We need our own welding head for strip cladding: submerged arc, with powered height and cross travel, hung from the booms that our site crews take to customers' yards. They overlay vessel shells and flat plate. We'd build 60 a year for ourselves, so whatever wears has to be changed on site with hand tools, and spares should come from any catalogue. Aim for €9,000 a head in parts and labour.

It runs stainless strip, 60 x 0.5 mm, from a coil above the head, at 1 to 3 m/min and 750 A all shift. 90 mm strip may come later, so don't shut it out. I want at least 200 mm of powered travel up and down and the same sideways, end to end in about a minute, and the load has to stay up when the power goes. By hand it should turn through at least 150 degrees, lean 10 degrees either way along the bead and level 3 degrees either way across it. It carries 15 kg of flux, plus 2 kg of our own front chute and steering magnets where the strip comes out. Expect flux dust, heat from the work and rough transport.

The boom has a flat face with four M12 bolts, 110 mm apart across and 160 mm up. Keep the turning axis within 420 mm of that face and the empty head under 140 kg. The boom brings two 95 mm² welding cables and 24 V DC, with 370 W for running. Our pendants, welding sources and supply leads have MIL-DTL-5015 plugs, shells 18, 14S and 16. Welding voltage must not reach the boom, and a stop must kill every drive and the arc until someone resets it. We have a general machine and fabrication shop, with outside suppliers for castings, forgings, mouldings, extrusions, gears, printing, heat treatment, coatings and circuit boards.

**Design reasoning**

**What has to be carried and pushed**

I allow 126 kg for the empty head. About 100 kg of that rides on the height slide; with 15 kg of flux and 2 kg at the jaws it lifts 117 kg, or 1.15 kN. At the strip, the jaws have to squeeze hard enough to pass 750 A, and the drive has to push against that squeeze.

**A strip that buckles at 12 N**

From the drive roll to the jaw tip is 316 mm. Free strip of 60 x 0.5 mm over that length buckles at π² x 200,000 x 0.625 / 316² = 12 N. Two phenolic liners therefore form a channel 61 mm wide and 1 mm deep, which starts 28 mm below the roll's axis. Over those 28 mm the strip bears about 1.6 kN. Between the liners' lower end and the fingers another 54 mm is free in front, and there it bears about 420 N. The channel's mouth flares 4 mm a side to take in a fresh end.

**Drive and grip**

Two sprung fingers press with 120 N each. Friction on both faces of the strip at 0.3 costs 2 x 240 x 0.3 = 144 N. With coil drag and straightening I allow 300 N, or 7.5 N m at the 50 mm roll.

A motor and planetary gear in line with the roll would stand far out to the side, and would let the strip run back with the current off. I use a spur pair of 17 and 54 teeth and a bought 50:1 worm set, 159:1 in all. At 3,600 rpm the roll turns at 22.7 rpm and feeds 3.56 m/min. The 0.53 N m motor gives about 0.53 x 159 x 0.5 = 42 N m; I rate the output at 25.

The pressure roll sits on a lever 46 mm from its pivot, with the spring at 92 mm, so 1.1 kN becomes 2.2 kN. At a friction of 0.2 the strip slips at 440 N, before the gears are overloaded, though a jam at the jaws may buckle it there first; the knob needs a setting that slips sooner. The roll presses 15 mm off the strip's middle. The turning moment, at most 440 N x 15 mm = 6.6 N m, goes into the channel's walls and the side guides.

**Getting 750 A into moving strip**

Two rigid shoes would touch uneven strip along one line. I keep one fixed copper shoe and press a separate 27 mm copper finger on each half of the strip. Each finger lifts 3 mm and has a contact land 16 mm high. Crossbar, shaft and current bar have a third finger place for 90 mm strip.

The two boom cables carry 750 / 190 = 3.9 A/mm² to the shoe holder. Two more lead on to a 45 x 10 mm copper bar, and braids go from there to the fingers.

**Keeping the arc voltage off the boom**

The strip is live from the coil down, so its whole way through the support is lined: an acetal entry ring, an HDPE pipe and an acetal throat bush, each lapping the next. The feeder is clamped on a phenolic hub. A phenolic coupling with a 2 mm web parts the two shafts; its flats bear 29 MPa at 25 N m. The gearbox's plate hangs on 42 mm acetal spacers as a second barrier.

**Two slides in a short stack**

Ball rails and ball screws would run more easily, but they cost more, and a ball screw would leave the head hanging on a brake alone. The price aim and the power-off rule both point to 20 mm ground rods, bronze bushes and a Tr24 x 5 screw. Its lead angle is 4.2 degrees, against a friction angle of about 7, so it locks itself as long as grease doesn't lower that friction. One slide design serves both axes, which makes 120 a year.

A carriage 220 mm long over its two bush plates, on a 470 mm base, leaves 250 mm of stroke. Pressed bushes would need a bench to change, so mine are a hand fit: spacers part them, and the 8 mm plates keep them in. Rings in the plates wipe the rods and the screw. The overhang is about 1.15 kN x 0.30 m = 345 N m. Over 174 mm between bushes that is 2.0 kN at each end, and friction at 0.12 adds 0.48 kN, so lifting takes 1.63 kN. With the hopper at its worst place I estimate up to 2.0 kN, still to be tested. Greased grooves along the carriage's edges back up the rods.

The 4 N m gearmotor gives 6.4 N m at the screw through 20 and 32 teeth. The thread needs about 2.2 N m per kN, which would allow 2.9 kN; after losses I rate it at 2.3 kN, at 5.2 mm/s.

The cross slide bolts straight to the height carriage, which puts the turning axis 364 mm from the boom's face.

**Turning, levelling and leaning**

These are set once a job, so motors aren't worth their mass. Eight blocks with M10 screws clamp the swivel ring around an open middle for the strip. Levelling turns the gearbox in a slit ring; leaning turns the feeder on its hub. The lean clamp has to hold about 8 N m of feeder weight plus the drive's torque, 50 N m at its peak. I estimate that it holds 60, too close to 58 to count on: the M8 screw's grip is still to be calculated.

**Flux that turns with the head**

A hopper on the boom would need a hose that keeps its fall through every setting. Mine, 200 mm square, rides on the carrier, so its hose to the jaws stays short. It adds its full weight to the slides.

With walls 210 mm high it would hold about 9.6 litres, which is under 10 kg of flux at 1 kg per litre. I make them 410 mm. That adds 1.96² x 2 = 7.7 litres and about 2.5 kg of steel.

**Making sixty a year**

- Brackets and carrier are laser-cut steel, welded and painted. They need square edges, and play where weldments meet: the swivel's spigot has 0.6 mm.
- The gearbox housing is sand cast in A356. Sixty a year repay a pattern but not a die, and the closed room inside is awkward to mill. It asks for draft, 7 mm walls and a parting through the output axis.
- The feeder's back, front and side plates are laser-cut stainless; edges that have to seat squarely on a neighbour are milled.
- Fingers and shoe are milled from copper; the two feed shafts are turned and ground.
- The belt cover is sintered in PA12, which needs no tool.
- Motors, worm set, bearings, screws, belts and knob are bought.

**Power and cables**

One box holds fuses, relays and three current-limited drives. Both stop buttons lie in series with a relay that only the reset button closes again; it cuts the drives and the welding enable. Leads are clipped to carrier, support, cross slide and mounting plate, with a loop from one to the next.

**Assembly and site repair**

Gearbox and feeder are built on the bench. Each slide is built up on what carries it, because the rods partly cover its fixing screws: the height slide on the mounting plate, the cross slide on the height carriage. Then come the bracket and support, then the carrier and, under its ring, the clamp blocks. For a worn drive roll, the feeder comes off its hub and one end screw frees the shaft. The shaft draws out sideways, the roll comes out behind, and the bearings stay in.

**Check against the brief**

- Strip speed: met, up to 3.56 m/min. It is judged from the motor's voltage and current, so slip isn't seen.
- 750 A: not yet shown. Handbooks give a 95 mm² welding cable about 430 A without pause at 25 °C, but only about 375 A at 40 °C, which is what each carries. How warm they get near the work has to be worked out. Heat at the shoe's phenolic insulator over a full shift is to be tested.
- 90 mm strip: only prepared. It needs a third finger, new liners, shoe, rail and guides, and new plates too, since the right-hand screws cross the wider strip's path.
- Travel: met. Of the 250 mm between end plates, the limit switches leave about 224 mm on each slide, run in 43 s. Their switching points are to be tested.
- Load held without power: missed. The screw holds at a friction of 0.12, but not below about 0.07, which grease can reach; holding with fresh grease and vibration is to be tested. The height screw itself needs a spring-applied brake; without any friction it has to hold 1,150 N x 5 mm / 2π = 0.9 N m. How the screw's lower end comes out to the brake, and the brake's lead into the box, has to be worked out.
- Hand settings: met, 180 degrees of turn, 15 each way of lean and 4 of level. Clamp torques are to be tested.
- Flux: 15 kg is met as a load, and in volume for flux down to 0.87 kg per litre, since the hopper holds about 17.3 litres. Its rim stands about 250 mm above the ring where the strip enters; the room below the coil is to be checked. A hose of 30 mm bore comes loose with its clips, because it ends at your own front chute and is cut to length there. It drops about 400 mm on some 470 mm of way round the feed motor, a fall of 40 degrees; its flow is to be tested.
- Chute and magnets, 2 kg: met as a load, included in the lift.
- Boom face: met, four M12 at 110 x 160 mm, with the axis at 364 mm.
- Mass: 126 kg by estimate, or about 127 with the brake, against 140. That is too near for a guess, so all pieces have to be added up, with the sling.
- Supply: 10 + 2 x 2.6 A at 24 V is 365 W, the controller adds a few watts and the height screw's brake about 15. Met in running, since the strip takes only about a third of the feed's rated torque: 80 W for the feed makes about 225 W in all, against 370. With all drives at their limits it reaches about 420 W, so the controller must cap the sum.
- Plugs: the three shells match. I took contact layouts 18-1, 14S-2 and 16-11; are those yours?
- Insulation and stop circuit: provided; each head is to be tested.
- Site repair: met with hand tools for drive roll, fingers and shoe, but these are our own pieces, so catalogue spares are missed there. The slides' bushes are bought: with the head propped, the idle end and one bush plate come off, and bushes and spacers slide out along the rods. The lead nuts wear too, but sit behind the carriages, on screws with pressed end bearings; a way to change them on site is still missing. The pressure roll's pressed bearings need a bench, so a spare roll, made up on its axle, comes with each head. Will you stock our own wearing pieces?
- Flat plate and vessel shells: missed as it hangs. Near mid-stroke the boom cables' loop drops about 110 mm below the jaw tip, and needs a sling. Where that hangs, and how far it gives, has to be worked out for both travels and the whole turn. On vessel shells the loop is in the way too, and inside one the head needs 1.1 m from jaw tip to hopper rim, plus the coil: what is your smallest bore?
- Dust: rods and screws have no bellows, so they need wiping and greasing. In the bush plates, sealing rings on the rods and felt rings on the screws keep flux from riding into bushes and nuts. Life and rough transport are to be tested.
- €9,000: not costed; parts and hours must be priced before release. Plain slides, one slide design and bought gears serve it.

**A lift that hangs on friction**

The height screw's brake and the cables' sling are not in the model that follows. Both hold up its release.

design.py (build123d, millimetres) builds the pieces and their assembly, and ends with product, the parts list, where each made piece names the folder of its shop programs. Its other words: bodies: what moves as one, the first standing still; joins: how the copies of a body hold; joints: a tree, each at 0 in the pose drawn; stops: copies that meet at the end of a range; couples: gears, screws, belts and cables; springs: their two ends; cables: drawn only; order: each copy with the way it comes from, and how far; show: about six seconds of the product at work; stands: false if it is held, hung or bolted down; mounted: what a wall, door or bench holds; slings: cloth or cord fast to two bodies; part_of: the larger machine; carries: the load of its use; yearly: how many are made in a year; spec: the ratings, loads, sizes and flows of such a product; drives: what moves each axis; tools: tool points with their payload. Part 1 of 5:

FILE: design.py
"""Strip cladding head for submerged arc welding, on a powered height and cross slide."""

from collections import defaultdict
from functools import cache
from math import acos, asin, atan, atan2, cos, degrees, hypot, pi, radians, sin, sqrt, tan

from build123d import *


def grid(across, along):
    return [(a, b) for a in across for b in along]


def both(size, middle=0):
    return middle - size, middle + size


def polar(radius, angles, middle=(0, 0)):
    return [(middle[0] + radius * cos(radians(a)), middle[1] + radius * sin(radians(a))) for a in angles]


# ---------------------------------------------------------------- standard parts
PITCH = {3: 0.5, 4: 0.7, 5: 0.8, 6: 1, 8: 1.25, 10: 1.5, 12: 1.75, 16: 2, 18: 2.5, 20: 2.5}
CLEAR = {3: 3.4, 4: 4.5, 5: 5.5, 6: 6.6, 8: 9, 10: 11, 12: 13.5, 16: 17.5}
TAP_DRILL = {3: 2.5, 4: 3.3, 5: 4.2, 6: 5, 8: 6.8, 10: 8.5, 12: 10.2, 16: 14}
CAP_HEAD = {3: 5.5, 4: 7, 5: 8.5, 6: 10, 8: 13, 10: 16, 12: 18}
BUTTON_HEAD = {4: 7.6, 5: 9.5, 6: 10.5, 8: 14}
COUNTERBORE = {4: 8, 5: 9.5, 6: 11, 8: 15, 10: 18}
HEX_KEY = {3: 2.5, 4: 3, 5: 4, 6: 5, 8: 6, 10: 8, 12: 10}
FLATS = {3: 5.5, 5: 8, 6: 10, 8: 13, 10: 16, 12: 18, 16: 24, 18: 27}
BOLT_HEAD = {6: 4, 8: 5.3, 10: 6.4, 12: 7.5}
NUT_HEIGHT = {3: 2.4, 5: 4.7, 6: 5.2, 12: 10.8, 16: 14.8, 18: 15.8}
WASHER = {5: (5.3, 10, 1), 6: (6.4, 12, 1.6), 8: (8.4, 16, 1.6), 10: (10.5, 20, 2), 12: (13, 24, 2.5), 16: (17, 30, 3)}
BEARING = {"623": (3, 10, 4), "6001": (12, 28, 8), "6002": (15, 32, 9), "6004": (20, 42, 12), "7001": (12, 28, 8), "7201": (12, 32, 10)}
ANGULAR = {"7001": "7001 AC, 25 degrees", "7201": "7201 BE, 40 degrees, for matched pairs"}  # angular contact bearings
K6 = 0.01  # a journal in a ball bearing is this much over size
PRESS, DOWEL_PRESS = 0.04, 0.03  # what bushes are sold over size, and the interference of dowels
DOWEL_D, DOWEL_L, SLIP = 4, 16, 0.02  # a locating dowel is pressed half way into one piece, and slips into the other
KEY_PLAY = 0.05  # of a key in its hub, D10
LEAD_IN, EDGE_BREAK = 0.5, 0.3
DRILL_POINT = 140
CORE_SIDE = 0.2  # air between a turning part and the face beside it

# ---------------------------------------------------------------- slide unit: x along it, the rods at y = 0
SLIDE_L, SLIDE_W, CARRIAGE_L, BUSH_PLATE_T = 470, 150, 204, 8
STROKE = SLIDE_L - CARRIAGE_L - 2 * BUSH_PLATE_T
ROD_D, ROD_SEAT, ROD_Z = 20, 4, both(45)
CARRIAGE_FACE, CARRIAGE_BACK = -30, 20
WEB_Y, BASE_BACK, WALL_Y, WALL_W = 22, 40, 14, 10.5
STRIP_T, EDGE_W, EDGE_HOLE, EDGE_SINK = 7, 15, 6, 4.5
STRIP_Z = both(SLIDE_W / 2 - EDGE_HOLE)
WAY_PLAY, WAY_GAP = 0.15, 0.5
HOLE_PITCH = 60
STRIP_SCREWS = [HOLE_PITCH * (k - 3.5) for k in range(8)]
BASE_HOLES = [HOLE_PITCH * k - 165 for k in range(7)]
FACE_HOLES = both(HOLE_PITCH / 2)  # four M10 on a square, in the carriage
BASE_SINK = 8.5
WEB_RELIEF = (40, 1)  # half width, depth
NIPPLE_AT, GREASE_Z = (-85, -14), both(69)  # a nipple on each side of the carriage greases its way
END_FRONT, IDLE_END_T, DRIVE_END_T = -26, 12, 24
END_SCREWS = grid([31], (-58, -15, 15, 58))
SCREW_D, SCREW_LEAD = 24, 5  # Tr24 x 5
NUT_SIZE, NUT_SCREWS = (50, 36, 40), [(-12, -14), (12, 14)]
BUSH_D, BUSH_L = 25, 30
BUSH_PLATE_SCREWS, ROD_WIPER, SCREW_WIPER = (both(24), (-20, 13)), (28, 4), (36, 4)  # wipers: outer diameter and thickness
SWITCH_AT, SWITCH_GAP = grid(both(222), [ROD_Z[1]]), 1
DRIVE_X = -SLIDE_L / 2 - DRIVE_END_T
DRIVE_PLATE_T, DRIVE_PLATE_W, DRIVE_PLATE_L = 8, 70, 150
DRIVE_SCREWS = grid(both(17), both(17))
BELT_CENTRES, BELT_PITCH, MOTOR_TEETH, SCREW_TEETH = 147.2, 5, 20, 32  # HTD 425-5M
PULLEY_L, BELT_W, BELT_T = 31, 15, 2.5
GEAR_SCREWS, GEAR_FLANGE, BELT_TAKE_UP, BELT_SLACK = polar(25, range(0, 360, 90)), (62, 12), 2, 8  # the gearmotor slides in slots to tension the belt
COVER_DEPTH, COVER_WALL, COVER_POSTS = 44, 2.5, [(0, -50), (0, -100)]
CAN_D, CAN_L, CAN_FROM, CAN_X, CAN_OFFSET, CAN_SLOPE = 66, 84, 46, 28, 20, 30

HEIGHT_SLIDE_AT, CROSS_SLIDE_X, CROSS_SLIDE_Z = (4, 304, 395), 19, 443
CROSS_SLIDE_Y = HEIGHT_SLIDE_AT[1] + CARRIAGE_FACE - BASE_BACK
BRACKET_X = 30
HEIGHT_SET, CROSS_SET = HEIGHT_SLIDE_AT[2] - CROSS_SLIDE_Z, BRACKET_X - CROSS_SLIDE_X  # carriages off the middle

# ---------------------------------------------------------------- boom end, tray and drive box
MOUNT_Y, MOUNT_T, MOUNT_Z = HEIGHT_SLIDE_AT[1] + BASE_BACK, 20, (241, 521)
MOUNT_ROWS = BASE_HOLES[1:6:2]
BOOM_HOLES = grid(both(55, HEIGHT_SLIDE_AT[0]), (301, 461))
EAR_Z, TRAY_SCREW_Z = (401, 481), (416, 466)
TRAY_AT, TRAY_TILT = (123, 405, 244), 14  # 130 behind the cross slide, which passes the plugs and the welding cables
TRAY_W, TRAY_D, TRAY_T, TRAY_R, TRAY_LIP, TRAY_WALL = 234, 215, 5, 6, 37, 220
TRAY_ARM, TRAY_ARM_W = 118, 82  # its wall reaches forward to the mounting plate
CLEAT_AT, CLEAT_SIZE, CLEAT_HOLES, CLEAT_SCREWS, CLEAT_BEND = (45, 100), (60, 30, 56), (15, 43), both(21), 65
BOX_X, BOX_SEAM, BOX_END, BOX_Y, BOX_H, BOX_T = 85, 171, 222, (8, 203), 274, 2
BOX_LAP, BOX_PLAY = 26, 0.3
BOX_FEET = grid((110, 196), (35, 175))
LID_SCREWS, EARTH_SCREW, BODY_EARTH = grid([190], (37, 148, 259)), [(210, 148)], [(154, 220)]
LID_SLOT = (203, 203, 72, 7)
SOCKET_X, SOCKET_PLAY = 133, 0.5
SOCKETS = {"Pendant": (37, 28.6, 25.4, 27, 10), "Source": (81, 22.2, 19.05, 23, 4), "Supply": (136, 25.4, 22.2, 24.6, 2)}  # height, thread, rear barrel, screw square, poles; MIL-DTL-5015, shells 18, 14S and 16
SUPPLY_LEAD_D = 8  # 2 x 2.5 mm2, from the supply socket to the board
CLINCH_HOLE, CLINCH_D, CLINCH_H, STOP_DEPTH = 5.4, 7.9, 2, 32
GLANDS = [(132, 70 + 40 * k) for k in range(5)]
STOP_AT, RESET_AT, KEYPAD_AT, KEYPAD_SIZE = (162, 93), (162, 160), (72, 164), (96, 220, 10)
KEYPAD_SCREWS = grid(both(38, KEYPAD_AT[0]), both(100, KEYPAD_AT[1]))
BOARD_SIZE, BOARD_T, BOARD_AT, BOARD_LIFT = (140, 210), 1.6, (112, 140), 8
BOARD_HOLES = grid(both(65), (-100, -33, 33, 100))
TERMINALS = {"Supply": (-63, -82), "Feed motor": (63, -72), "Height motor": (63, -20), "Cross motor": (63, 20), "Height limits": (63, 52), "Cross limits": (63, 80),
             "Stop": (-63, -19), "Reset": (-63, -5), "Source": (-63, -52), "Pendant": (-63, 66), "Keypad": (-63, 15)}

# ---------------------------------------------------------------- side bracket and support
SADDLE_Y, SADDLE_T = CROSS_SLIDE_Y + CARRIAGE_FACE, 15
BRACKET_W, BRACKET_Z, BRACKET_T = 212, (349, 570), 12
BRACKET_Y = SADDLE_Y - SADDLE_T - BRACKET_T
BRACKET_SCREWS = grid(both(88), (-78, 113))  # from the carriage's middle
DISC_D, DISC_T, DISC_SINK, DISC_SPIGOT = 108, 15, 10, 40
GUSSET_X, GUSSET_T, GUSSET_FRONT, GUSSET_KNEE, GUSSET_FOOT, GUSSET_HOLE = both(60, BRACKET_X), 10, 122, 475, 397, (153, 469, 30)
SHELF_T, FOOT_T, FOOT_W = 12, 12, 100
POST_SCREWS = grid((-12, 22), (139, 163))
POST_W, POST_D, POST_WALL, POST_Y, POST_TOP = 80, 50, 4, 154, 850
POST_CAP_T, POST_WEB_T, POST_WEB_Z = 8, 8, 630
SUPPORT_D, SUPPORT_WALL, POST_CAP_D = 140, 5, 170
PIPE_D, PIPE_WALL, PIPE_PLAY, PIPE_LAP = 125, 3.9, 1, 4  # the strip is live, so its way through the support is lined with plastic
ENTRY_H, ENTRY_BELL, ENTRY_SINK, ENTRY_SCREWS = 20, 7, 8, polar(76, (30, 150, 270))

# ---------------------------------------------------------------- swivel and carrier
CARRIER_Z, CARRIER_T, CARRIER_R, CARRIER_END, OPENING_D = 491, 12, 104, -200, 120
THROAT_D, THROAT_NECK, THROAT_CONE, THROAT_TOP = 113, 102, (24, 44), 75  # the bush that lines opening and swivel
SWIVEL_Z, RING_D, RING_NECK, RING_BORE, RING_T = 548, 174, 144, 124, 12
FLANGE_D, FLANGE_T, FLANGE_BORE, SPIGOT_L = 220, 11, 110, 8
COLLAR_D, COLLAR_H = 172, 55
BLOCK_R, BLOCK_ANGLES = 98, [4 + 45 * k for k in range(8)]
BLOCK_W, BLOCK_H, BLOCK_TOE, BLOCK_HEEL = 30, 24, 76, 105
SWIVEL_RANGE, STOP_R, STOP_ANGLE = (-14, 166), 76, 90  # 180 degrees between stops, clear of the bracket
WELDED_PLAY = 0.6  # between turned faces of two weldments
END_PLATE_T, END_PLATE_Z, HOPPER_Y, UPRIGHT_W = 6, (483, 601), -50, 108
CARRIER_GUSSET_L, CARRIER_GUSSET_T = 88, 8
UPRIGHT_SCREWS = grid(both(24, HOPPER_Y), [536])
UPRIGHT_DEPTH, UPRIGHT_T, UPRIGHT_Z = 28, 4, (481, 890)
HOPPER_W, HOPPER_T, HOPPER_WALL, FUNNEL_L, FUNNEL_ANGLE = 200, 2, 410, 129, 39
HOPPER_X = CARRIER_END - END_PLATE_T - UPRIGHT_DEPTH - HOPPER_W / 2
OUTLET_TOP, OUTLET_D, OUTLET_L, OUTLET_BORE, OUTLET_RIM, OUTLET_MOUTH = 614, 45, 64, 32, 54, 26
VALVE_DROP, SPINDLE_D, DISC_THICK, WHEEL_D, WHEEL_Y = 28, 8, 1.5, 64, 32
RING_LEAD_L, RING_LEAD_ANGLE = 2, 20  # the lead-in for the spindle's O-ring, ISO 3601-2
VALVE_OPEN, VALVE_STOP_R, VALVE_STOP_D, VALVE_STOP_FOOT, WHEEL_T = 90, 14, 5, (6, 5.5), 3  # a pin in an arc slot of the wheel; a wave washer on it brakes the wheel
SPOUT_D, SPOUT_WALL, SPOUT_L, SPOUT_SLOPE, SPOUT_TURN = 30, 1.5, 55, 45, -48
SPACER_D, SPACER_H, SPACERS = 52, 42, grid((-170, -100), (-29, 46))
CAP_D, CAP_T, CAP_NECK = 26, 4, 15
MOTOR_PLATE = ((-195, -75), (-147, 74), 18)
CLAMP_FOOT = (96, (-144, 24), 12)
GEARBOX_AT = (-150, 6, 332)
FOOT_SCREWS = grid(both(34, GEARBOX_AT[0]), (-126, 8.5))
CLAMP_D, CLAMP_WEB, CLAMP_SLANT, CLAMP_SLIT, CLAMP_LUGS, CLAMP_BOLT = 146, 84, 15, (41, 44), (25, 62, 97), 86

# ---------------------------------------------------------------- gearbox: y along the motor, x along the feed axis
ROLL, ROLL_SWING = 3, 4
SEAT_D, SEAT_Y, DRUM_D, DRUM_BACK, DRUM_ROUND, CAST_WALL, DRAFT = 128, (-92, -70), 133, 62, 30, 7, 1.5
BARREL_D, BARREL_END, BARREL_NECK, FEED_Z = 116, 62, 70, -14
MOTOR_X, MOTOR_D, MOTOR_TUBE_D, MOTOR_L, MOTOR_CAP_L, MOTOR_PILOT = -18, 96, 90, 136, 42, 40
MOTOR_FLANGE_D, MOTOR_FLANGE_T = 132, 8
FLANGE_BOLTS, FLANGE_SCREWS = polar(56, (-45, 45)), polar(56, (135, 225))
TIE_BOLTS = polar(33, (135, -45), (MOTOR_X, 0))
SPUR_M, PINION_Z, SPUR_Z, SPUR_W, SPUR_Y, MOTOR_SHAFT = 1, 17, 54, 10, -84, 8
WORM_M, WHEEL_Z, WORM_PD, WORM_L, WHEEL_W, BACKLASH = 1.25, 50, 17.5, 30, 14, 0.1  # a matched set, 40 between centres: 290 MPa on the flanks at 25 N m
WHEEL_PD = WORM_M * WHEEL_Z
WORM_CENTRES, WHEEL_OUTSIDE = (WHEEL_PD + WORM_PD) / 2, WHEEL_PD + 3 * WORM_M
WORM_LEAD = pi * WORM_M
WORM_Z = FEED_Z + WORM_CENTRES
WORM_X = MOTOR_X + sqrt((SPUR_M * (PINION_Z + SPUR_Z) / 2) ** 2 - WORM_Z**2)
CHAMBER_D, WHEEL_ROOM_D, PARTITION_Y, WORM_REAR = 92, 62, -58, 36
WORM_PLUG_D, WORM_PLUG_PITCH, WORM_PLUG_L, WORM_PLUG_HOLE = 20, 1.5, 10, 16  # it shuts the anvil's way to the worm's rear bearing
RETAINER_D, RETAINER_T, RETAINER_SCREWS = 50, 3, polar(19.5, (90, 210, 330))
WORM_SHIM = (20, 28, 1)  # DIN 988; it is picked at assembly to leave the worm 0.05 of end play at most
WORM_FRONT = SEAT_Y[1] + WORM_SHIM[2]
LEFT_BEARING_X, WHEEL_HUB = -48, (-6, 30)
COVER_T, COVER_SPIGOT, COVER_SCREWS = 10, 50, polar(43, (45, 135, 225, 315))
SEAL_D, SEAL_W, SEAL_X = 35, 7, 43  # lip seal 20 x 35 x 7
HUB_X, HUB_D, HUB_L, HUB_RIM, HUB_RIM_T, HUB_SINK = BARREL_END + COVER_T, 104, 19, 118, 4, 11
SQUARE, SQUARE_L, SQUARE_R, COUPLING_D, COUPLING_X, COUPLING_WEB = 16, 18, 2, 36, (53, 92), 2  # flats of 12 x 18: 29 MPa on the laminate at 25 N m
PLUG_X, GATE_FLAT = 34, 67.5

# ---------------------------------------------------------------- feeder: x from the strip's middle, y and z from the feed axis
HEAD_X, TILT, TILT_SWING = 156, 10, 15
ADAPTER_D, ADAPTER_X, ADAPTER_LUGS, ADAPTER_BOLT = 124, (-79.9, -63), (-16, 14, 86), 75
ADAPTER_SCREWS, ADAPTER_DOWELS = polar(57, (105, 180, 255)), polar(57, (120, 240))
CHEEK_X, CHEEK_R, CHEEK_EAR, CHEEK_BACK, CHEEK_FOOT = (-63, -49), 64, (-52, 2, 153), 30, -84
ROLL_D, DRIVE_ROLL_X, WINDOW_Z, OUTER_BEARING_X = 50, (-28, 20), 26, (26, 42)
ROLL_STEP, ROLL_END, ROLL_KEY, ROLL_KEYWAY = -30, 24, (5, (-24, 16), 3), 9.65  # the roll is keyed on a shaft that draws out to the left, through its bearings
STRIP_Y, STRIP_W, STRIP_GAP, LINER_T = -ROLL_D / 2, 60, 1, 4
LINER_BEVEL, MOUTH_FLARE = 2.5, (4, 15)  # they lead the strip in, by its faces and by its edges
BACK_Y, BACK_T, BODY_X, BODY_Z = STRIP_Y + LINER_T, 12, (CHEEK_X[1], 72), (-243, 77)
FRONT_Y, FRONT_T, FRONT_TOP, FRONT_RIGHT = STRIP_Y - LINER_T, 8, -28, 69
FRONT_FACE, REAR_FACE = FRONT_Y - FRONT_T, BACK_Y + BACK_T
CHEEK_SCREWS, CHEEK_DOWELS = grid([BACK_Y + BACK_T / 2], (-72, -36, 36, 68)), grid([BACK_Y + BACK_T / 2], both(24))
BLOCK_SCREWS, BLOCK_DOWELS = grid([sum(OUTER_BEARING_X) / 2], both(35)), grid([32], both(45))
LINER_TOP, LINER_HALF, LINER_SCREW, SPARE_HOLES = 69, 35, [(26, 52)], grid([39], (36, 59))
RAIL_X, RAIL_TOP = (46, 65), 61
RED_WINDOW = ((-20, 45), (-181, -137))
FRONT_RELIEF, FRONT_RELIEF_T = ((-28, 56), (-229, -198)), 1  # behind the fingers
LEFT_SCREWS, MIDDLE_SCREWS, RAIL_SCREW = grid([-43.5], (-100, -222)), grid([35], (-125, -188)), [(58, -234)]
BRIDGE_X, BRIDGE_Z, BRIDGE_WEB, BRIDGE_FRONT, BRIDGE_SINK = (BODY_X[0], 66), (-72, -32), -58, -61, 1.5
BRIDGE_LONG, BRIDGE_SHORT = [(-41, -63), (56, -63)], [(20, -63)]
LEVER_X, LEVER_LEG, LEVER_Y, LEVER_TOP, LEVER_NOTCH, LEVER_NECK = (-31, 7), -3, (-80, -38), 66, (-30, 28), -58
LEVER_PIVOT, LEVER_PIN_D, LEVER_HEEL = (-49, -46), 10, 11
LEVER_SCREW, PIN_PROUD = [(-45, -25)], 3
PRESSURE_Y, PRESSURE_X, AXLE_D, AXLE_SPACER = STRIP_Y - ROLL_D / 2, (-25, -5), 18, (30, 13)
AXLE_SINK = (22, 3)  # the lever's counterbore for the axle's collar
STUD_AT, STUD_L, STUD_IN, SPRING_POCKET = (-15, 46), 80, 14, 16
ANCHOR = ((CHEEK_X[1], -5), (-52, -30), (31, 61))
ANCHOR_SCREWS = grid([-41], (38, 54))
PRESSURE_SPRING = dict(wire=4.5, outer=24, active_coils=3.5, free_length=39, fitted_length=33)  # 1.1 kN with the strip in, twice that at the roll
KNOB_D, KNOB_LOBES, KNOB_H, KNOB_HUB = 63, 7, 32, 26  # DIN 6336
ROLLERS, ROLLER_D, ROLLER_X, ROLLER_AXLE = grid(both(12, STRIP_Y - 0.25), [128]), 23, (-31, 99), 12
GUIDE_AT, GUIDE_D, GUIDE_X, GUIDE_SHANK = (STRIP_Y - 0.25, 89), 21, (18, 44), (10, 24)
SIDE_ROLLER_X = STRIP_W / 2 + 0.5 + BEARING["623"][1] / 2
ARM_X, ARM_Y, ARM_TOP, ARM_BOLT_Z, ARM_STUD_Z = (44, 64), (-42, -9), 111, 102, 70

# ---------------------------------------------------------------- jaws: y and z of fingers, their holders and crossbar from the fingers' front edge, z along them; the rest from the feed axis
JAW_AT, JAW_SLOPE = (0, -31, -316), 20
FINGER_W, FINGER_T, FINGER_L, FINGER_PITCH, FINGER_LIFT = 27, 12, 190, 28.5, 3
FINGER_X = [FINGER_PITCH * (k - 0.5) for k in range(3)]  # the third place is for 90 mm strip
JAW_PIVOT, SHAFT_D, HOLDER_BORE, HOLDER_R = (40, 202), 16, 20, 14
BRAID_SCREW_Z, HOLDER_SCREW_Z, HOLDER_FOOT = 172, 156, (148, 10)
CROSSBAR_Z, CROSSBAR_Y, CROSSBAR_H, CROSSBAR_L, CROSSBAR_HOLES = 118, (-33, -15), 20, 236, (-48, 0, 76)
FINGER_SPRING = dict(wire=2.8, outer=15, active_coils=3.5, free_length=25, fitted_length=22)  # 120 N at the tip
SEAT_T, SEAT_PILOT, FINGER_POCKET, CROSSBAR_POCKET, CUP_D = 3, 4, 4, 10, 20
SIDE_PLATE_X, SIDE_PLATE_T, SIDE_PLATE_FRONT, SIDE_PLATE_Z = (-33, 61), 8, -108, (-224, -186, -99, -90)
SIDE_PLATE_SCREWS = (-105, -155, -205)
TAB_X, TAB_SIZE, TAB_SLOT, TAB_LIFT = FINGER_PITCH, (20, 52, 4), (8, 28), 8
BAR_W, BAR_T, BAR_Y, BAR_TOP, BAR_X, BAR_R, BAR_END = 45, 10, -62.5, -75, (-30, 106), 12, -2
BAR_SCREWS, BAR_BRAID_Y, TERMINAL_Z = grid((-20, 0), [-50]), -73, -19
INSULATOR_T, BUSH_SIZE, SPRING_WASHER = 3, (9, 9, 18, 2), (6.4, 14, 1.5)
BRAID_W, BRAID_T, SLEEVE_T, SLEEVE_L, SLEEVE_EYE, SLEEVE_GRIP = 23, 5, 6, 25, 14, 9
SHOE_HALF, SHOE_Z, SHOE_SCREWS = 32, (-316, -247), grid(both(17), [-266])
HOLDER_T, HOLDER_X, HOLDER_Z = 15, (-38, 58), (-284, -215, -100)
HOLDER_SCREWS = [(10, -111), (42, -160), (12, -205), (-22, -205)]
LUG_BOLTS = {(-20, -118): 200, (-20, -166): 205, (40, -116): -52, (40, -197): -24}  # where each cable leaves
LUG_T, LUG_NECK, LUG_L, LUG_D, CABLE_D, TERMINAL_LUG_SLOPES, TERMINAL_LUG_BEND = 4, 30, 34, 19, 20, (62, 8), 45
STANDOFFS, STANDOFF_L = grid(both(18), [-232]), 25
CHUTE_W, CHUTE_T, CHUTE_SLOPE, CHUTE_KNEE, CHUTE_L, CHUTE_WALL = 76, 2, 19, -250, 81.5, (50, 16)

# ---------------------------------------------------------------- cable clips: on each link, with a hanging loop from one to the next
CLIP_BORE, CLIP_W, CLIP_T, CLIP_FOOT = {"Cable clip": 20, "Twin clip": 11, "Lead clip": 9, "Sensor clip": 4}, 15, 2, 14
CARRIER_CLIP, POST_CLIP_Z, BRACKET_CLIP = -130, 640, (-48, 410)
UNDER_CLIP, BACK_CLIPS = (-135, 27), [(-165, -15), (110, 12)]  # on the slide base
EDGE_CLIP_Z, EAR_CLIP, MOUNT_CLIPS = 470, (86, 440), grid((4, 59), [510])

# ---------------------------------------------------------------- the frames of the links
ORIGIN = Location()
HEIGHT_SLIDE = Location(HEIGHT_SLIDE_AT) * Rot(0, 90, 0)
CROSS_SLIDE = Location((CROSS_SLIDE_X, CROSS_SLIDE_Y, CROSS_SLIDE_Z))
TRAY = Location(TRAY_AT) * Rot(-TRAY_TILT, 0, 0)
CLAMP = Location(GEARBOX_AT)
GEARBOX = CLAMP * Rot(0, -ROLL, 0)
HEAD = GEARBOX * Pos(HEAD_X, 0, FEED_Z) * Rot(-TILT, 0, 0)
JAW = Location(JAW_AT) * Rot(JAW_SLOPE, 0, 0)  # in the head
OUTLET = Location((HOPPER_X, HOPPER_Y, OUTLET_TOP))


def where(frame, *point):
    return tuple((frame * Pos(*point)).position)


def heading(frame, *way):
    return tuple((frame * Pos(*way)).position - frame.position)


PIVOT = where(JAW, 0, *JAW_PIVOT)[1:]
FINGER_RANGE = degrees(FINGER_LIFT / (PIVOT[1] - JAW_AT[2]))
LEVER_RANGE = degrees(acos(LEVER_HEEL / hypot(LEVER_PIVOT[1] - BRIDGE_WEB, LEVER_PIVOT[0] - BRIDGE_FRONT)) - atan2(LEVER_PIVOT[0] - BRIDGE_FRONT, LEVER_PIVOT[1] - BRIDGE_WEB))
TRAY_SCREWS = [where(TRAY.inverse(), TRAY_AT[0], MOUNT_Y + MOUNT_T / 2, z)[1:] for z in TRAY_SCREW_Z]

# ================================================================ features
SUBTRACT, INTERSECT = Mode.SUBTRACT, Mode.INTERSECT
TURN = {"+x": Rot(0, 90, 0), "-x": Rot(0, -90, 0), "+y": Rot(-90, 0, 0), "-y": Rot(90, 0, 0), "+z": Rot(0, 0, 0), "-z": Rot(180, 0, 0)}


def across(axis, at):
    """The sketch plane square to an axis; its own axes are the other two, in their order."""
    return {"x": Plane.YZ.offset(at), "y": Plane.XZ.offset(-at), "z": Plane.XY.offset(at)}[axis]


def on(side, at, points=((0, 0),)):
    """Places on the face that looks to that side, each with its z out of the face."""
    return [Location(across(side[1], at).from_local_coords(p)) * TURN[side] for p in points]


def outline(points):
    """A sketch through corners (a, b), or (a, b, radius) where they are round."""
    with BuildSketch() as sketch:
        corners = [p[:2] for p in points]
        clockwise = sum(a[0] * b[1] - a[1] * b[0] for a, b in zip(corners, corners[1:] + corners[:1])) < 0
        Polygon(*(corners[::-1] if clockwise else corners), align=None)
        for a, b, radius in (p for p in points if len(p) > 2 and p[2]):
            fillet(sketch.vertices().sort_by_distance((a, b, 0))[0], radius)
    return sketch.sketch


def rectangle(wide, high, radius=0):
    return outline([(wide[0], high[0], radius), (wide[1], high[0], radius), (wide[1], high[1], radius), (wide[0], high[1], radius)])


def slot(first, last, width):
    with BuildSketch() as sketch:
        with Locations(((first[0] + last[0]) / 2, (first[1] + last[1]) / 2)):
            SlotCenterToCenter(hypot(last[0] - first[0], last[1] - first[1]), width, degrees(atan2(last[1] - first[1], last[0] - first[0])))
    return sketch.sketch


def circle(d, at=(0, 0)):
    with BuildSketch() as sketch:
        with Locations(at):
            Circle(d / 2)
    return sketch.sketch


def pad(axis, span, sketch, mode=Mode.ADD):
    """Extrudes a sketch along an axis from one level to the other."""
    way = {"x": (1, 0, 0), "y": (0, 1, 0), "z": (0, 0, 1)}[axis]
    extrude(sketch.moved(across(axis, min(span)).location), abs(span[1] - span[0]), dir=way, mode=mode)


def block(x, y, z, mode=Mode.ADD):
    pad("z", z, rectangle(x, y), mode)


def chamfered(points):
    """The corners (r, z) of a half section given as (d, z), with each (d, z, chamfer) cut off."""
    corners = []
    for before, point, after in zip(points[-1:] + points[:-1], points, points[1:] + points[:1]):
        here = Vector(point[0] / 2, point[1])
        cuts = [here + (Vector(n[0] / 2, n[1]) - here).normalized() * point[2] for n in (before, after)] if len(point) > 2 else [here]
        corners += [(c.X, c.Y) for c in cuts]
    return corners


def spun(points):
    """The solid of a half section about z."""
    return Solid.revolve(Face(Wire.make_polygon([(r, 0, z) for r, z in chamfered(points)])), 360, Axis.Z)


def turned(points, place=ORIGIN, mode=Mode.ADD):
    """Revolves a half section, given as diameters and levels."""
    with BuildSketch(Plane(place * Plane.XZ.location)) as section:
        add(outline(chamfered(points)))
    revolve(section.sketch, Axis(place), mode=mode)


def sleeve(bore, d, span, edge=LEAD_IN):
    """The half section of a plain ring with its edges broken."""
    return [(*corner, edge) if edge else corner for corner in ((bore, span[0]), (d, span[0]), (d, span[1]), (bore, span[1]))]


def hole(places, d, depth, blind=False, thread=0, fit=False, bore=None, sink=None, lead=0):
    """Holes from the faces at those places. thread: its pitch; fit: reamed or bored to H7; bore: a counterbore's diameter and depth; sink: a countersink's diameter; lead: a chamfer."""
    mouth = [(bore[0], 0), (bore[0], -bore[1]), (d, -bore[1])] if bore else [(sink or d + 2 * lead, 0), (d, (d - sink) / 2 if sink else -lead)] if sink or lead else [(d, 0)]
    core, end = (TAP_DRILL[d], depth + 2 * thread) if thread and blind else (d, depth)
    floor = [(core, -depth), (core, -end)] if core < d else []
    point = core / 2 / tan(radians(DRILL_POINT / 2)) if blind else 0
    with Locations(*places):
        add(spun([(0, 0), *mouth, (d, -depth), *floor, (0, -end - point)]), mode=SUBTRACT)


def clearance(places, m, depth):
    hole(places, CLEAR[m], depth)


def tapped(places, m, depth, blind=False):
    hole(places, m, depth, blind, thread=PITCH[m])


def counterbored(places, m, depth, sink=None):
    hole(places, CLEAR[m], depth, bore=(COUNTERBORE[m], sink or m + 0.5))


def countersunk(places, m, depth, below=0):
    """For ISO 10642 heads, flush or so far below the face."""
    hole(places, CLEAR[m], depth, sink=2.24 * m + 2 * below)


def seat(places, d, depth, blind=False):
    hole(places, d, depth, blind, fit=True, lead=LEAD_IN)


def dowelled(places, depth, tight=False, blind=False):
    hole(places, DOWEL_D - DOWEL_PRESS if tight else DOWEL_D + SLIP, depth, blind, fit=True)


def clip_holes(places, depth=10, blind=True):
    tapped(places, 5, depth, blind)


def sheet(place, t, sketch):
    """The flat middle of a folded piece; its flanges rise toward the place's z."""
    extrude(sketch.moved(place), t, dir=Plane(place).z_dir)


def flange(place, t, r, first, last, corners, angle=90):
    """A bend along the edge first to last, which has the sheet on its left, and a flange with these corners (along the edge, out from the bend)."""
    edge = place * Pos(*first) * Rot(0, 0, degrees(atan2(last[1] - first[1], last[0] - first[0])))
    length = hypot(last[0] - first[0], last[1] - first[1])
    revolve(rectangle((0, length), (0, t)).moved(edge * Rot(90, 0, 0)), Axis(where(edge, 0, 0, t + r), heading(edge, -1, 0, 0)), angle)
    leaf = edge * Pos(0, 0, t + r) * Rot(-angle, 0, 0) * Pos(0, 0, -t - r)
    extrude(outline([(0, 0), (length, 0), *((c[0], -c[1], *c[2:]) for c in corners)]).moved(leaf), t, dir=Plane(leaf).z_dir)
    return leaf


def square_flange(place, t, r, first, last, height, corner=0):
    length = hypot(last[0] - first[0], last[1] - first[1])
    flange(place, t, r, first, last, [(length, height - t - r, corner), (0, height - t - r, corner)])


def break_edges(folded, t, seam=lambda edge: False):
    """Breaks the outline of a folded piece on both of its faces, but for the roots of its seams; it is brushed, being too long for the tumbler."""
    cuts = [face for face in folded.faces() if any(abs(edge.length - t) < 0.001 for edge in face.edges())]
    chamfer([edge for face in cuts for edge in face.edges() if sum(edge in other.edges() for other in cuts) == 1 and not seam(edge)], EDGE_BREAK)


def teeth(module, count):
    """Involute teeth of 20 degrees, the first on +x."""
    pitch = module * count / 2
    base, root, tip = pitch * cos(radians(20)), pitch - 1.25 * module, pitch + module
    unwound = lambda r: tan(a := acos(min(base / r, 1))) - a
    half = lambda r: degrees(pi / 2 / count - BACKLASH / 2 / pitch + unwound(pitch) - unwound(r))
    radii = [max(root, base) + (tip - max(root, base)) * k / 4 for k in range(5)]
    with BuildSketch() as sketch:
        with BuildLine():
            for middle in (360 * k / count for k in range(count)):
                for side in (-1, 1):
                    Spline(*(polar(r, [middle + side * half(r)])[0] for r in radii))
                    if root < base:
                        Line(*(polar(r, [middle + side * half(base)])[0] for r in (root, base)))
                ThreePointArc(*polar(tip, (middle - half(tip), middle, middle + half(tip))))
                ThreePointArc(*polar(root, (middle + half(root), middle + 180 / count, middle + 360 / count - half(root))))
        make_face()
    return sketch.sketch


def hexagon(flats):
    return outline(polar(flats / sqrt(3), range(0, 360, 60)))


# ================================================================ slide unit, used twice
def make_slide_base():
    with BuildPart() as base:
        ends, inside = both(SLIDE_L / 2), both(SLIDE_W / 2 - WALL_W)
        block(ends, (WALL_Y, BASE_BACK), both(SLIDE_W / 2))
        block(ends, (WALL_Y, WEB_Y), inside, SUBTRACT)
        block(ends, (WEB_Y, WEB_Y + WEB_RELIEF[1]), both(WEB_RELIEF[0]), SUBTRACT)
        counterbored(on("-y", WEB_Y, grid(BASE_HOLES, FACE_HOLES)), 10, BASE_BACK - WEB_Y, BASE_SINK)
        tapped(on("-y", WALL_Y, grid(STRIP_SCREWS, STRIP_Z)), 4, 11, blind=True)
        hole(on("-y", WEB_Y, SWITCH_AT), 12, BASE_BACK - WEB_Y, thread=1)  # M12 x 1 proximity switches
        tapped(on("-x", ends[0], END_SCREWS) + on("+x", ends[1], END_SCREWS), 6, 16, blind=True)
        clip_holes(on("+y", BASE_BACK, BACK_CLIPS) + on("-z", -SLIDE_W / 2, [UNDER_CLIP]))
    return base.part


def make_edge_strip():
    with BuildPart() as strip:
        block(both(SLIDE_L / 2 - 2), (-STRIP_T, 0), (EDGE_HOLE - EDGE_W, EDGE_HOLE))
        counterbored(on("-y", -STRIP_T, grid(STRIP_SCREWS, [0])), 4, STRIP_T, EDGE_SINK)
    return strip.part


def end_plate(t):
    """What both ends of a slide share; the carriage's side is x = 0."""
    pad("x", (0, t), rectangle((END_FRONT, BASE_BACK), both(SLIDE_W / 2), 2))
    seat(on("-x", 0, grid([0], ROD_Z)), ROD_D, ROD_SEAT)


def make_idle_end():
    with BuildPart() as plate:
        end_plate(IDLE_END_T)
        countersunk(on("+x", IDLE_END_T, grid([0], ROD_Z)), 8, IDLE_END_T)
        countersunk(on("+x", IDLE_END_T, END_SCREWS), 6, IDLE_END_T)
        seat(on("-x", 0), BEARING["6001"][1], BEARING["6001"][2] + 1.5)  # the bearing floats
    return plate.part


def make_drive_end():
    with BuildPart() as plate:
        end_plate(DRIVE_END_T)
        counterbored(on("+x", DRIVE_END_T, grid([0], ROD_Z)), 8, DRIVE_END_T)
        counterbored(on("+x", DRIVE_END_T, END_SCREWS), 6, DRIVE_END_T)
        seat(on("+x", DRIVE_END_T), BEARING["7201"][1], 2 * BEARING["7201"][2])
        hole(on("+x", DRIVE_END_T), 23, DRIVE_END_T)
        tapped(on("+x", DRIVE_END_T, DRIVE_SCREWS), 6, 14, blind=True)
    return plate.part


def make_guide_rod():
    with BuildPart() as rod:
        ends = both(SLIDE_L / 2 + ROD_SEAT)
        turned([(0, ends[0]), (ROD_D, ends[0], LEAD_IN), (ROD_D, ends[1], LEAD_IN), (0, ends[1])])
        tapped(on("-z", ends[0]) + on("+z", ends[1]), 8, 20, blind=True)
    return rod.part


def make_carriage():
    with BuildPart() as carriage:
        ends, way = both(CARRIAGE_L / 2), WALL_Y - STRIP_T - WAY_PLAY
        block(ends, (CARRIAGE_FACE, way), both(SLIDE_W / 2))
        block(ends, (CARRIAGE_FACE, CARRIAGE_BACK), both(SLIDE_W / 2 - EDGE_W - WAY_GAP))
        block(ends, (WALL_Y + WAY_PLAY, CARRIAGE_BACK), both(SLIDE_W / 2 - WALL_W - WAY_GAP))
        pad("y", (-NUT_SIZE[1] / 2, CARRIAGE_BACK), rectangle(both(NUT_SIZE[0] / 2 + 0.05), both(NUT_SIZE[2] / 2 + 0.2), 7), SUBTRACT)
        hole(on("-x", ends[0], grid([0], ROD_Z)), BUSH_D + PRESS + SLIP, CARRIAGE_L, fit=True)  # the bushes go in by hand
        plate_screws = grid(*BUSH_PLATE_SCREWS[::-1])
        tapped(on("-x", ends[0], plate_screws) + on("+x", ends[1], plate_screws), 4, 10, blind=True)
        hole(on("-x", ends[0]), SCREW_D + 1, CARRIAGE_L)
        tapped(on("-y", CARRIAGE_FACE, grid(FACE_HOLES, FACE_HOLES)), 10, 18, blind=True)
        counterbored(on("-y", CARRIAGE_FACE, NUT_SCREWS), 6, -CARRIAGE_FACE - NUT_SIZE[1] / 2)
        tapped(on("-z", -SLIDE_W / 2, [NIPPLE_AT]) + on("+z", SLIDE_W / 2, [NIPPLE_AT]), 6, 8, blind=True)
        hole(on("+y", way, grid(NIPPLE_AT[:1], GREASE_Z)), 3, way - NIPPLE_AT[1], blind=True)
    return carriage.part


def make_drive_plate():
    with BuildPart() as plate:
        span = -DRIVE_PLATE_T, 0
        pad("x", span, slot((0, 0), (0, -DRIVE_PLATE_L), DRIVE_PLATE_W))
        side, low, high = GEAR_SCREWS[0][0], -BELT_CENTRES - BELT_TAKE_UP, -BELT_CENTRES + BELT_SLACK
        pad("x", span, slot((0, low), (0, high), 20) + slot((0, low - side), (0, high + side), CLEAR[6]), SUBTRACT)
        for y in both(side):
            pad("x", span, slot((y, low), (y, high), CLEAR[6]), SUBTRACT)
        hole(on("-x", -DRIVE_PLATE_T), 23, DRIVE_PLATE_T)
        countersunk(on("-x", -DRIVE_PLATE_T, DRIVE_SCREWS), 6, DRIVE_PLATE_T)
        tapped(on("-x", -DRIVE_PLATE_T, COVER_POSTS), 4, DRIVE_PLATE_T)
    return plate.part


def make_belt_cover():
    with BuildPart() as cover:
        pad("x", (-COVER_DEPTH, 0), slot((0, 0), (0, -DRIVE_PLATE_L), DRIVE_PLATE_W))
        fillet(cover.faces().sort_by(Axis.X)[0].edges(), 5)
        pad("x", (COVER_WALL - COVER_DEPTH + 1, 0), slot((0, 0), (0, -DRIVE_PLATE_L), DRIVE_PLATE_W - 2 * COVER_WALL), SUBTRACT)
        for post in COVER_POSTS:
            pad("x", (1 - COVER_DEPTH, 0), circle(13, post))
        clearance(on("-x", -COVER_DEPTH, COVER_POSTS), 4, COVER_DEPTH)
    return cover.part


def make_bush_plate():
    """It keeps the bushes in and carries the wipers; its z looks away from the carriage."""
    with BuildPart() as plate:
        t, front = BUSH_PLATE_T, CARRIAGE_FACE + 0.5
        block(both(SLIDE_W / 2), (front, WALL_Y - STRIP_T - WAY_GAP), (0, t))
        block(both(SLIDE_W / 2 - EDGE_W - WAY_GAP), (front, CARRIAGE_BACK), (0, t))
        hole(on("+z", t, grid(ROD_Z, [0])), ROD_D + 1, t, bore=(ROD_WIPER[0], ROD_WIPER[1] + 0.5))
        hole(on("-z", 0), BEARING["6001"][1] + 1, t, bore=SCREW_WIPER)  # it passes the screw's end bearing
        counterbored(on("+z", t, grid(*BUSH_PLATE_SCREWS)), 4, t, EDGE_SINK)
    return plate.part


def make_bush_spacer():
    with BuildPart() as spacer:
        turned(sleeve(ROD_D + 1, BUSH_D, both(CARRIAGE_L / 2 - BUSH_L), EDGE_BREAK))
    return spacer.part


def make_rod_wiper():  # bought; drawn as fitted
    with BuildPart() as ring:
        turned(sleeve(ROD_D + 0.04, ROD_WIPER[0], (-ROD_WIPER[1], 0), 0))
    return ring.part


def make_screw_wiper():  # bought; drawn as fitted
    with BuildPart() as ring:
        turned(sleeve(SCREW_D + 0.1, SCREW_WIPER[0], (0, SCREW_WIPER[1]), 0))
    return ring.part


def make_rod_bush():  # bought
    with BuildPart() as bush:
        turned(sleeve(ROD_D + 0.04, BUSH_D + PRESS, (0, BUSH_L)))
    return bush.part


def pulley_seat(at):
    """A 12 mm shaft end along -z from that level, with a flat and an M6 hole."""
    pad("z", (at - PULLEY_L + 0.5, at), circle(12))
    block((5, 7), both(6), (at - PULLEY_L, at), SUBTRACT)
    hole(on("-z", at - PULLEY_L + 0.5), 6, 15)


def make_lead_screw():  # bought with its ends machined; the thread is drawn plain
    with BuildPart() as screw:
        end, width = SLIDE_L / 2, BEARING["6001"][2]
        shoulders = DRIVE_X + 2 * BEARING["7201"][2], end + 0.5
        turned([(0, DRIVE_X), (12 + K6, DRIVE_X), (12 + K6, shoulders[0]), (17, shoulders[0]), (17, 0.5 - end), (SCREW_D, 0.5 - end, 1), (SCREW_D, end - 0.5, 1), (17, end - 0.5),
                (17, shoulders[1]), (12 + K6, shoulders[1]), (12 + K6, shoulders[1] + width, LEAD_IN), (0, shoulders[1] + width)])
        pulley_seat(DRIVE_X)
    return screw.part


def make_lead_nut():  # bought
    with BuildPart() as nut:
        pad("y", both(NUT_SIZE[1] / 2), rectangle(both(NUT_SIZE[0] / 2), both(NUT_SIZE[2] / 2), 8))
        hole(on("-x", -NUT_SIZE[0] / 2), SCREW_D + 0.1, NUT_SIZE[0])
        hole(on("-y", -NUT_SIZE[1] / 2, NUT_SCREWS), 6, 9)
    return nut.part


def pulley_d(count):
    return round(count * BELT_PITCH / pi - 1.14, 1)


def make_pulley(count):  # bought; drawn without its teeth
    with BuildPart() as pulley:
        d, rim, rims = pulley_d(count), round(pulley_d(count) + 5), (2.5 - PULLEY_L - 1, 2.5 - PULLEY_L + BELT_W + 1)
        turned([(0, 0), (17, 0), (17, rims[1] + 1.5), (rim, rims[1] + 1.5), (rim, rims[1]), (d, rims[1]), (d, rims[0]), (rim, rims[0]), (rim, -PULLEY_L), (0, -PULLEY_L)])
        with BuildSketch() as bore:
            Circle(6.01)
            add(rectangle((5.01, 7), both(6)), mode=SUBTRACT)
        pad("z", (-PULLEY_L, 0), bore.sketch, SUBTRACT)
    return pulley.part


def belt_line(out):
    """What lies within the belt, so far outside the pulleys."""
    large, small = (pulley_d(count) / 2 + out for count in (SCREW_TEETH, MOTOR_TEETH))
    lean = degrees(asin((large - small) / BELT_CENTRES))
    upper, lower = polar(large, (-lean, 90, 180 + lean)), polar(small, (180 + lean, 270, -lean), (0, -BELT_CENTRES))
    with BuildSketch() as sketch:
        with BuildLine():
            for arc, following in ((upper, lower), (lower, upper)):
                ThreePointArc(*arc)
                Line(arc[2], following[0])
        make_face()
    return sketch.sketch


def make_belt():  # bought; drawn without its teeth
    with BuildPart() as belt:
        span = 2.5 - PULLEY_L, 2.5 - PULLEY_L + BELT_W
        pad("x", span, belt_line(BELT_T))
        pad("x", span, belt_line(0), SUBTRACT)
    return belt.part


CAN = Rot(-CAN_SLOPE, 0, 0) * Pos(CAN_X, 0, -CAN_OFFSET) * TURN["+y"]  # the motor on its worm gear
MOTOR_PLUG = Rot(0, 0, 20) * Pos(0, CAN_D / 2, 4)


def make_slide_gearbox():  # bought
    with BuildPart() as gear:
        pad("x", (0, GEAR_FLANGE[1]), circle(GEAR_FLANGE[0]))
        turned([(0, 8), (38, 8), (38, 18), (56, 18, 3), (56, 50, 4), (26, 50), (24, 55), (0, 55)], TURN["+x"])
        turned([(0, -30), (20, -30, 2), (24, -22), (28, CAN_FROM - 12), (40, CAN_FROM - 8), (CAN_D + 1, CAN_FROM - 8, 2), (CAN_D + 1, CAN_FROM), (0, CAN_FROM)], CAN)
        for x, y in polar(26, (45, 135, 225, 315)):
            turned([(0, CAN_FROM - 11), (7, CAN_FROM - 11, 1), (7, CAN_FROM - 7), (0, CAN_FROM - 7)], CAN * Pos(x, y))
        for angle in (0, 90, 180):  # ribs
            rib = outline([(0, 0), (12, 0), (27, CAN_FROM - 8), (0, CAN_FROM - 8)])
            extrude(rib.moved(CAN * Rot(90, 0, 0) * Rot(0, angle, 0)), 1.5, both=True)
        hole(on("-x", 0), 17.1, 44)
        hole(on("-x", 0, GEAR_SCREWS), 6, GEAR_FLANGE[1])
    return gear.part


def make_slide_motor():  # bought
    with BuildPart() as can:
        turned([(0, 0), (CAN_D, 0), (CAN_D, CAN_L, 4), (22, CAN_L), (20, CAN_L + 5), (0, CAN_L + 5)])
    return can.part


def make_slide_motor_plug():  # bought
    with BuildPart() as plug:
        block(both(9), (0, 12), (0, 32))
        block(both(4), (12, 15), (8, 24))
    return plug.part


def make_slide_motor_shaft():  # bought
    with BuildPart() as shaft:
        pad("z", (0, 43.9), circle(17))
        pulley_seat(0)
    return shaft.part


def make_grease_nipple():  # bought, DIN 71412 A
    with BuildPart() as nipple:
        turned([(0, -5.5), (6, -5.5, 0.6), (6, 0), (4.5, 3), (4.5, 5.5), (6.5, 7), (6.5, 8), (4, 10), (0, 10)])
        pad("z", (0, 3), hexagon(7))
    return nipple.part


def make_limit_switch():  # bought with its lock nut
    with BuildPart() as switch:
        pad("z", (CARRIAGE_BACK + SWITCH_GAP - BASE_BACK, 12), circle(12))
        pad("z", (0, 4), hexagon(17))
    return switch.part


# ================================================================ boom end, tray and drive box
def make_mounting_plate():
    with BuildPart() as plate:
        left, right = both(SLIDE_W / 2, HEIGHT_SLIDE_AT[0])
        pad("y", (0, MOUNT_T), outline([(left, MOUNT_Z[0], 5), (right, MOUNT_Z[0], 5), (right, EAR_Z[0], 12), (TRAY_AT[0], EAR_Z[0]), (TRAY_AT[0], EAR_Z[1]), (right, EAR_Z[1], 12), (right, MOUNT_Z[1], 5), (left, MOUNT_Z[1], 5)]))
        tapped(on("-y", 0, grid([HEIGHT_SLIDE_AT[0] + x for x in FACE_HOLES], [HEIGHT_SLIDE_AT[2] - s for s in MOUNT_ROWS])), 10, MOUNT_T)
        tapped(on("-y", 0, BOOM_HOLES), 12, MOUNT_T)  # for the boom's flange
        clip_holes(on("+y", MOUNT_T, [*MOUNT_CLIPS, EAR_CLIP]) + on("-x", left, [(MOUNT_T / 2, EDGE_CLIP_Z)]))
        tapped(on("+x", TRAY_AT[0], grid([MOUNT_T / 2], TRAY_SCREW_Z)), 8, 18, blind=True)
    return plate.part


def make_tray():
    with BuildPart() as tray:
        left, right = TRAY_T + TRAY_R, TRAY_W - TRAY_T - TRAY_R
        sheet(ORIGIN, TRAY_T, rectangle((left, right), (0, TRAY_D)))
        square_flange(ORIGIN, TRAY_T, TRAY_R, (right, 0), (right, TRAY_D), TRAY_LIP, 8)
        wall = TRAY_WALL - TRAY_T - TRAY_R
        arm = [(TRAY_D, wall - TRAY_ARM_W, 12), (TRAY_D + TRAY_ARM, wall - TRAY_ARM_W, 8), (TRAY_D + TRAY_ARM, wall, 8)]
        flange(ORIGIN, TRAY_T, TRAY_R, (left, TRAY_D), (left, 0), [*arm, (TRAY_D - 70, wall, 8), (0, 30, 8)])
        break_edges(tray, TRAY_T)
        clearance(on("+x", TRAY_T, TRAY_SCREWS), 8, TRAY_T)
        tapped(on("+x", TRAY_T, [(CLEAT_AT[0], CLEAT_AT[1] + z) for z in CLEAT_SCREWS]), 5, TRAY_T)
        tapped(on("+z", TRAY_T, BOX_FEET), 5, TRAY_T)
    return tray.part

def make_cable_cleat():  # bought; its shells, which squeeze the cables, are drawn as one
    with BuildPart() as cleat:
        pad("y", both(CLEAT_SIZE[1] / 2), rectangle((0, CLEAT_SIZE[0]), both(CLEAT_SIZE[2] / 2), 3))
        hole(on("-y", -CLEAT_SIZE[1] / 2, grid(CLEAT_HOLES, [0])), CABLE_D, CLEAT_SIZE[1])
        clearance(on("+x", CLEAT_SIZE[0], grid([0], CLEAT_SCREWS)), 5, CLEAT_SIZE[0])
    return cleat.part


def clip_eye(name):
    """The middle of a clip's loop: out from the face, and along it from the screw."""
    return CLIP_BORE[name] / 2 + CLIP_T, CLIP_BORE[name] / 2 + CLIP_FOOT


def make_clip(name):  # bought
    with BuildPart() as clip:
        pad("x", both(CLIP_W / 2), circle(CLIP_BORE[name] + 2 * CLIP_T, clip_eye(name)))
        block(both(CLIP_W / 2), (0, CLIP_T), (-7, clip_eye(name)[1]))
        hole(on("+x", CLIP_W / 2, [clip_eye(name)]), CLIP_BORE[name], CLIP_W)
        clearance(on("+y", CLIP_T), 5, CLIP_T)
    return clip.part


BOX_Z = TRAY_T, TRAY_T + BOX_H
BOARD = Location(across("x", BOX_X + BOX_T + BOARD_LIFT)) * Pos(*BOARD_AT)


def socket_screws(name):
    z, _, _, square, _ = SOCKETS[name]
    return grid(both(square / 2, SOCKET_X), both(square / 2, z))


def make_box_body():
    with BuildPart() as box:
        back, bend, gap = Location(across("x", BOX_X)), 2 * BOX_T, 0.5
        (y0, y1), (z0, z1) = (BOX_Y[0] + bend, BOX_Y[1] - bend), (BOX_Z[0] + bend, BOX_Z[1] - bend)
        sheet(back, BOX_T, rectangle((y0, y1), (z0, z1)))
        square_flange(back, BOX_T, BOX_T, (y0 + gap, z0), (y1 - gap, z0), BOX_END - BOX_X - bend - 1)
        for first, last in (((y1, z0 + gap), (y1, z1 - gap)), ((y1 - gap, z1), (y0 + gap, z1)), ((y0, z1 - gap), (y0, z0 + gap))):
            square_flange(back, BOX_T, BOX_T, first, last, BOX_SEAM + BOX_LAP - BOX_X)
        clearance(on("-z", BOX_Z[0], BOX_FEET), 5, BOX_T)
        clearance(on("-y", BOX_Y[0], BODY_EARTH), 5, BOX_T)
        for name, (z, _, barrel, *_) in SOCKETS.items():
            hole(on("-y", BOX_Y[0], [(SOCKET_X, z)]), barrel + SOCKET_PLAY, BOX_T)
            clearance(on("-y", BOX_Y[0], socket_screws(name)), 3, BOX_T)
        hole(on("-y", BOX_Y[0], LID_SCREWS) + on("+y", BOX_Y[1], LID_SCREWS), CLINCH_HOLE, BOX_T, fit=True)  # for clinched nuts
        hole(on("+y", BOX_Y[1], GLANDS), 16.5, BOX_T)
        hole(on("-x", BOX_X, [(BOARD_AT[0] + a, BOARD_AT[1] + b) for a, b in BOARD_HOLES]), 4.2, BOX_T, fit=True)  # for clinched stand-offs
    return box.part


LID_Y = BOX_Y[0] - BOX_T - BOX_PLAY, BOX_Y[1] + BOX_T + BOX_PLAY
LID = Location(Plane((BOX_END, 0, 0), (0, -1, 0), (-1, 0, 0)))


def make_box_lid():
    with BuildPart() as lid:
        bend, gap = 2 * BOX_T, 0.5
        (a0, a1), (z0, z1) = (bend - LID_Y[1], -LID_Y[0] - bend), (BOX_Z[0] + 2, BOX_Z[1] + BOX_T + BOX_PLAY - bend)
        sheet(LID, BOX_T, rectangle((a0, a1), (z0, z1)))
        for first, last in (((a1, z0), (a1, z1 - gap)), ((a1 - gap, z1), (a0 + gap, z1)), ((a0, z1 - gap), (a0, z0))):
            square_flange(LID, BOX_T, BOX_T, first, last, BOX_END - BOX_SEAM)
        x, z, length, width = LID_SLOT
        pad("y", (LID_Y[0], BOX_Y[0]), slot((x, z - (length - width) / 2), (x, z + (length - width) / 2), width), SUBTRACT)
        clearance(on("-y", LID_Y[0], LID_SCREWS) + on("+y", LID_Y[1], LID_SCREWS), 4, BOX_T)
        clearance(on("-y", LID_Y[0], EARTH_SCREW), 5, BOX_T)
        clearance(on("+x", BOX_END, KEYPAD_SCREWS), 4, BOX_T)
        hole(on("+x", BOX_END, [STOP_AT, RESET_AT]), 22.3, BOX_T)  # IEC 60947-5-1, 22 mm
        hole(on("+x", BOX_END, [KEYPAD_AT]), 20, BOX_T)
    return lid.part


def make_drive_board():
    with BuildPart() as board:
        pad("z", (0, BOARD_T), rectangle(both(BOARD_SIZE[0] / 2), both(BOARD_SIZE[1] / 2)))
        hole(on("+z", BOARD_T, BOARD_HOLES), 3.2, BOARD_T)
    return board.part


def make_socket(name):  # bought, MIL-DTL-5015 box mount
    _, shell, barrel, square, _ = SOCKETS[name]
    with BuildPart() as socket:
        pad("z", (0, 2), rectangle(both(square / 2 + 3.5), both(square / 2 + 3.5), 3))
        turned([(0, -12), (barrel, -12), (barrel, 0), (shell, 0), (shell, 14, 0.5), (0, 14)])
        hole(on("+z", 14), barrel - 2.5, 26)
        clearance(on("+z", 2, grid(both(square / 2), both(square / 2))), 3, 2)
    return socket.part


def make_socket_insert(name):  # bought
    _, _, barrel, _, poles = SOCKETS[name]
    with BuildPart() as insert:
        pad("z", (-12, 13), circle(barrel - 2.5))
        inner = 2 * (poles > 8)
        hole(on("+z", 13, polar(0.28 * barrel, range(0, 360, 360 // (poles - inner))) + polar(2.3, (90, 270))[:inner]), 1.8, 10)
    return insert.part


def make_keypad():  # bought
    with BuildPart() as keypad:
        wide, high, t = KEYPAD_SIZE
        pad("x", (0, t), rectangle(both(wide / 2), both(high / 2), 3))
        for y, z in grid(both(20), (-66, -22, 22, 66)):
            pad("x", (t, t + 1.5), rectangle(both(12, y), both(11, z), 3))
        hole(on("-x", 0, [(y - KEYPAD_AT[0], z - KEYPAD_AT[1]) for y, z in KEYPAD_SCREWS]), 4, 8)
    return keypad.part


def make_stop_button():  # bought
    with BuildPart() as button:
        turned([(0, -STOP_DEPTH), (22, -STOP_DEPTH), (22, 0), (29, 0), (29, 8), (22, 8), (22, 14), (38, 15, 1), (38, 24, 4), (0, 26)])
    return button.part


def make_reset_button():  # bought
    with BuildPart() as button:
        turned([(0, -STOP_DEPTH), (22, -STOP_DEPTH), (22, 0), (29, 0), (29, 8, 1), (22, 8), (22, 7), (0, 7)])
    return button.part


def make_button_nut():  # bought
    with BuildPart() as nut:
        turned(sleeve(22, 30, (0, 7)))
    return nut.part


def make_gland():  # bought
    with BuildPart() as gland:
        turned([(0, -8), (16, -8), (16, 0), (15.2, 0), (15.2, 5.5), (21.2, 5.5), (21.2, 19), (15.2, 25), (0, 25)])
        pad("z", (0, 3.5), hexagon(19))
        hole(on("+z", 25), 10, 33)
    return gland.part


def make_gland_nut():  # bought
    with BuildPart() as nut:
        pad("z", (0, 5), hexagon(22))
        hole(on("+z", 5), 16, 5)
    return nut.part


def make_clinch_nut():  # bought
    with BuildPart() as nut:
        turned([(4, -0.9), (CLINCH_HOLE, -0.9), (CLINCH_HOLE, 0), (CLINCH_D, 0), (CLINCH_D, CLINCH_H), (4, CLINCH_H)])
    return nut.part


def make_board_standoff():  # bought
    with BuildPart() as standoff:
        turned(sleeve(3, 4.2, (0, BOX_T + BOARD_LIFT), 0))
    return standoff.part


# ================================================================ side bracket and support
def bracket_outline():
    return rectangle(both(BRACKET_W / 2), [z - CROSS_SLIDE_Z for z in BRACKET_Z], 5)
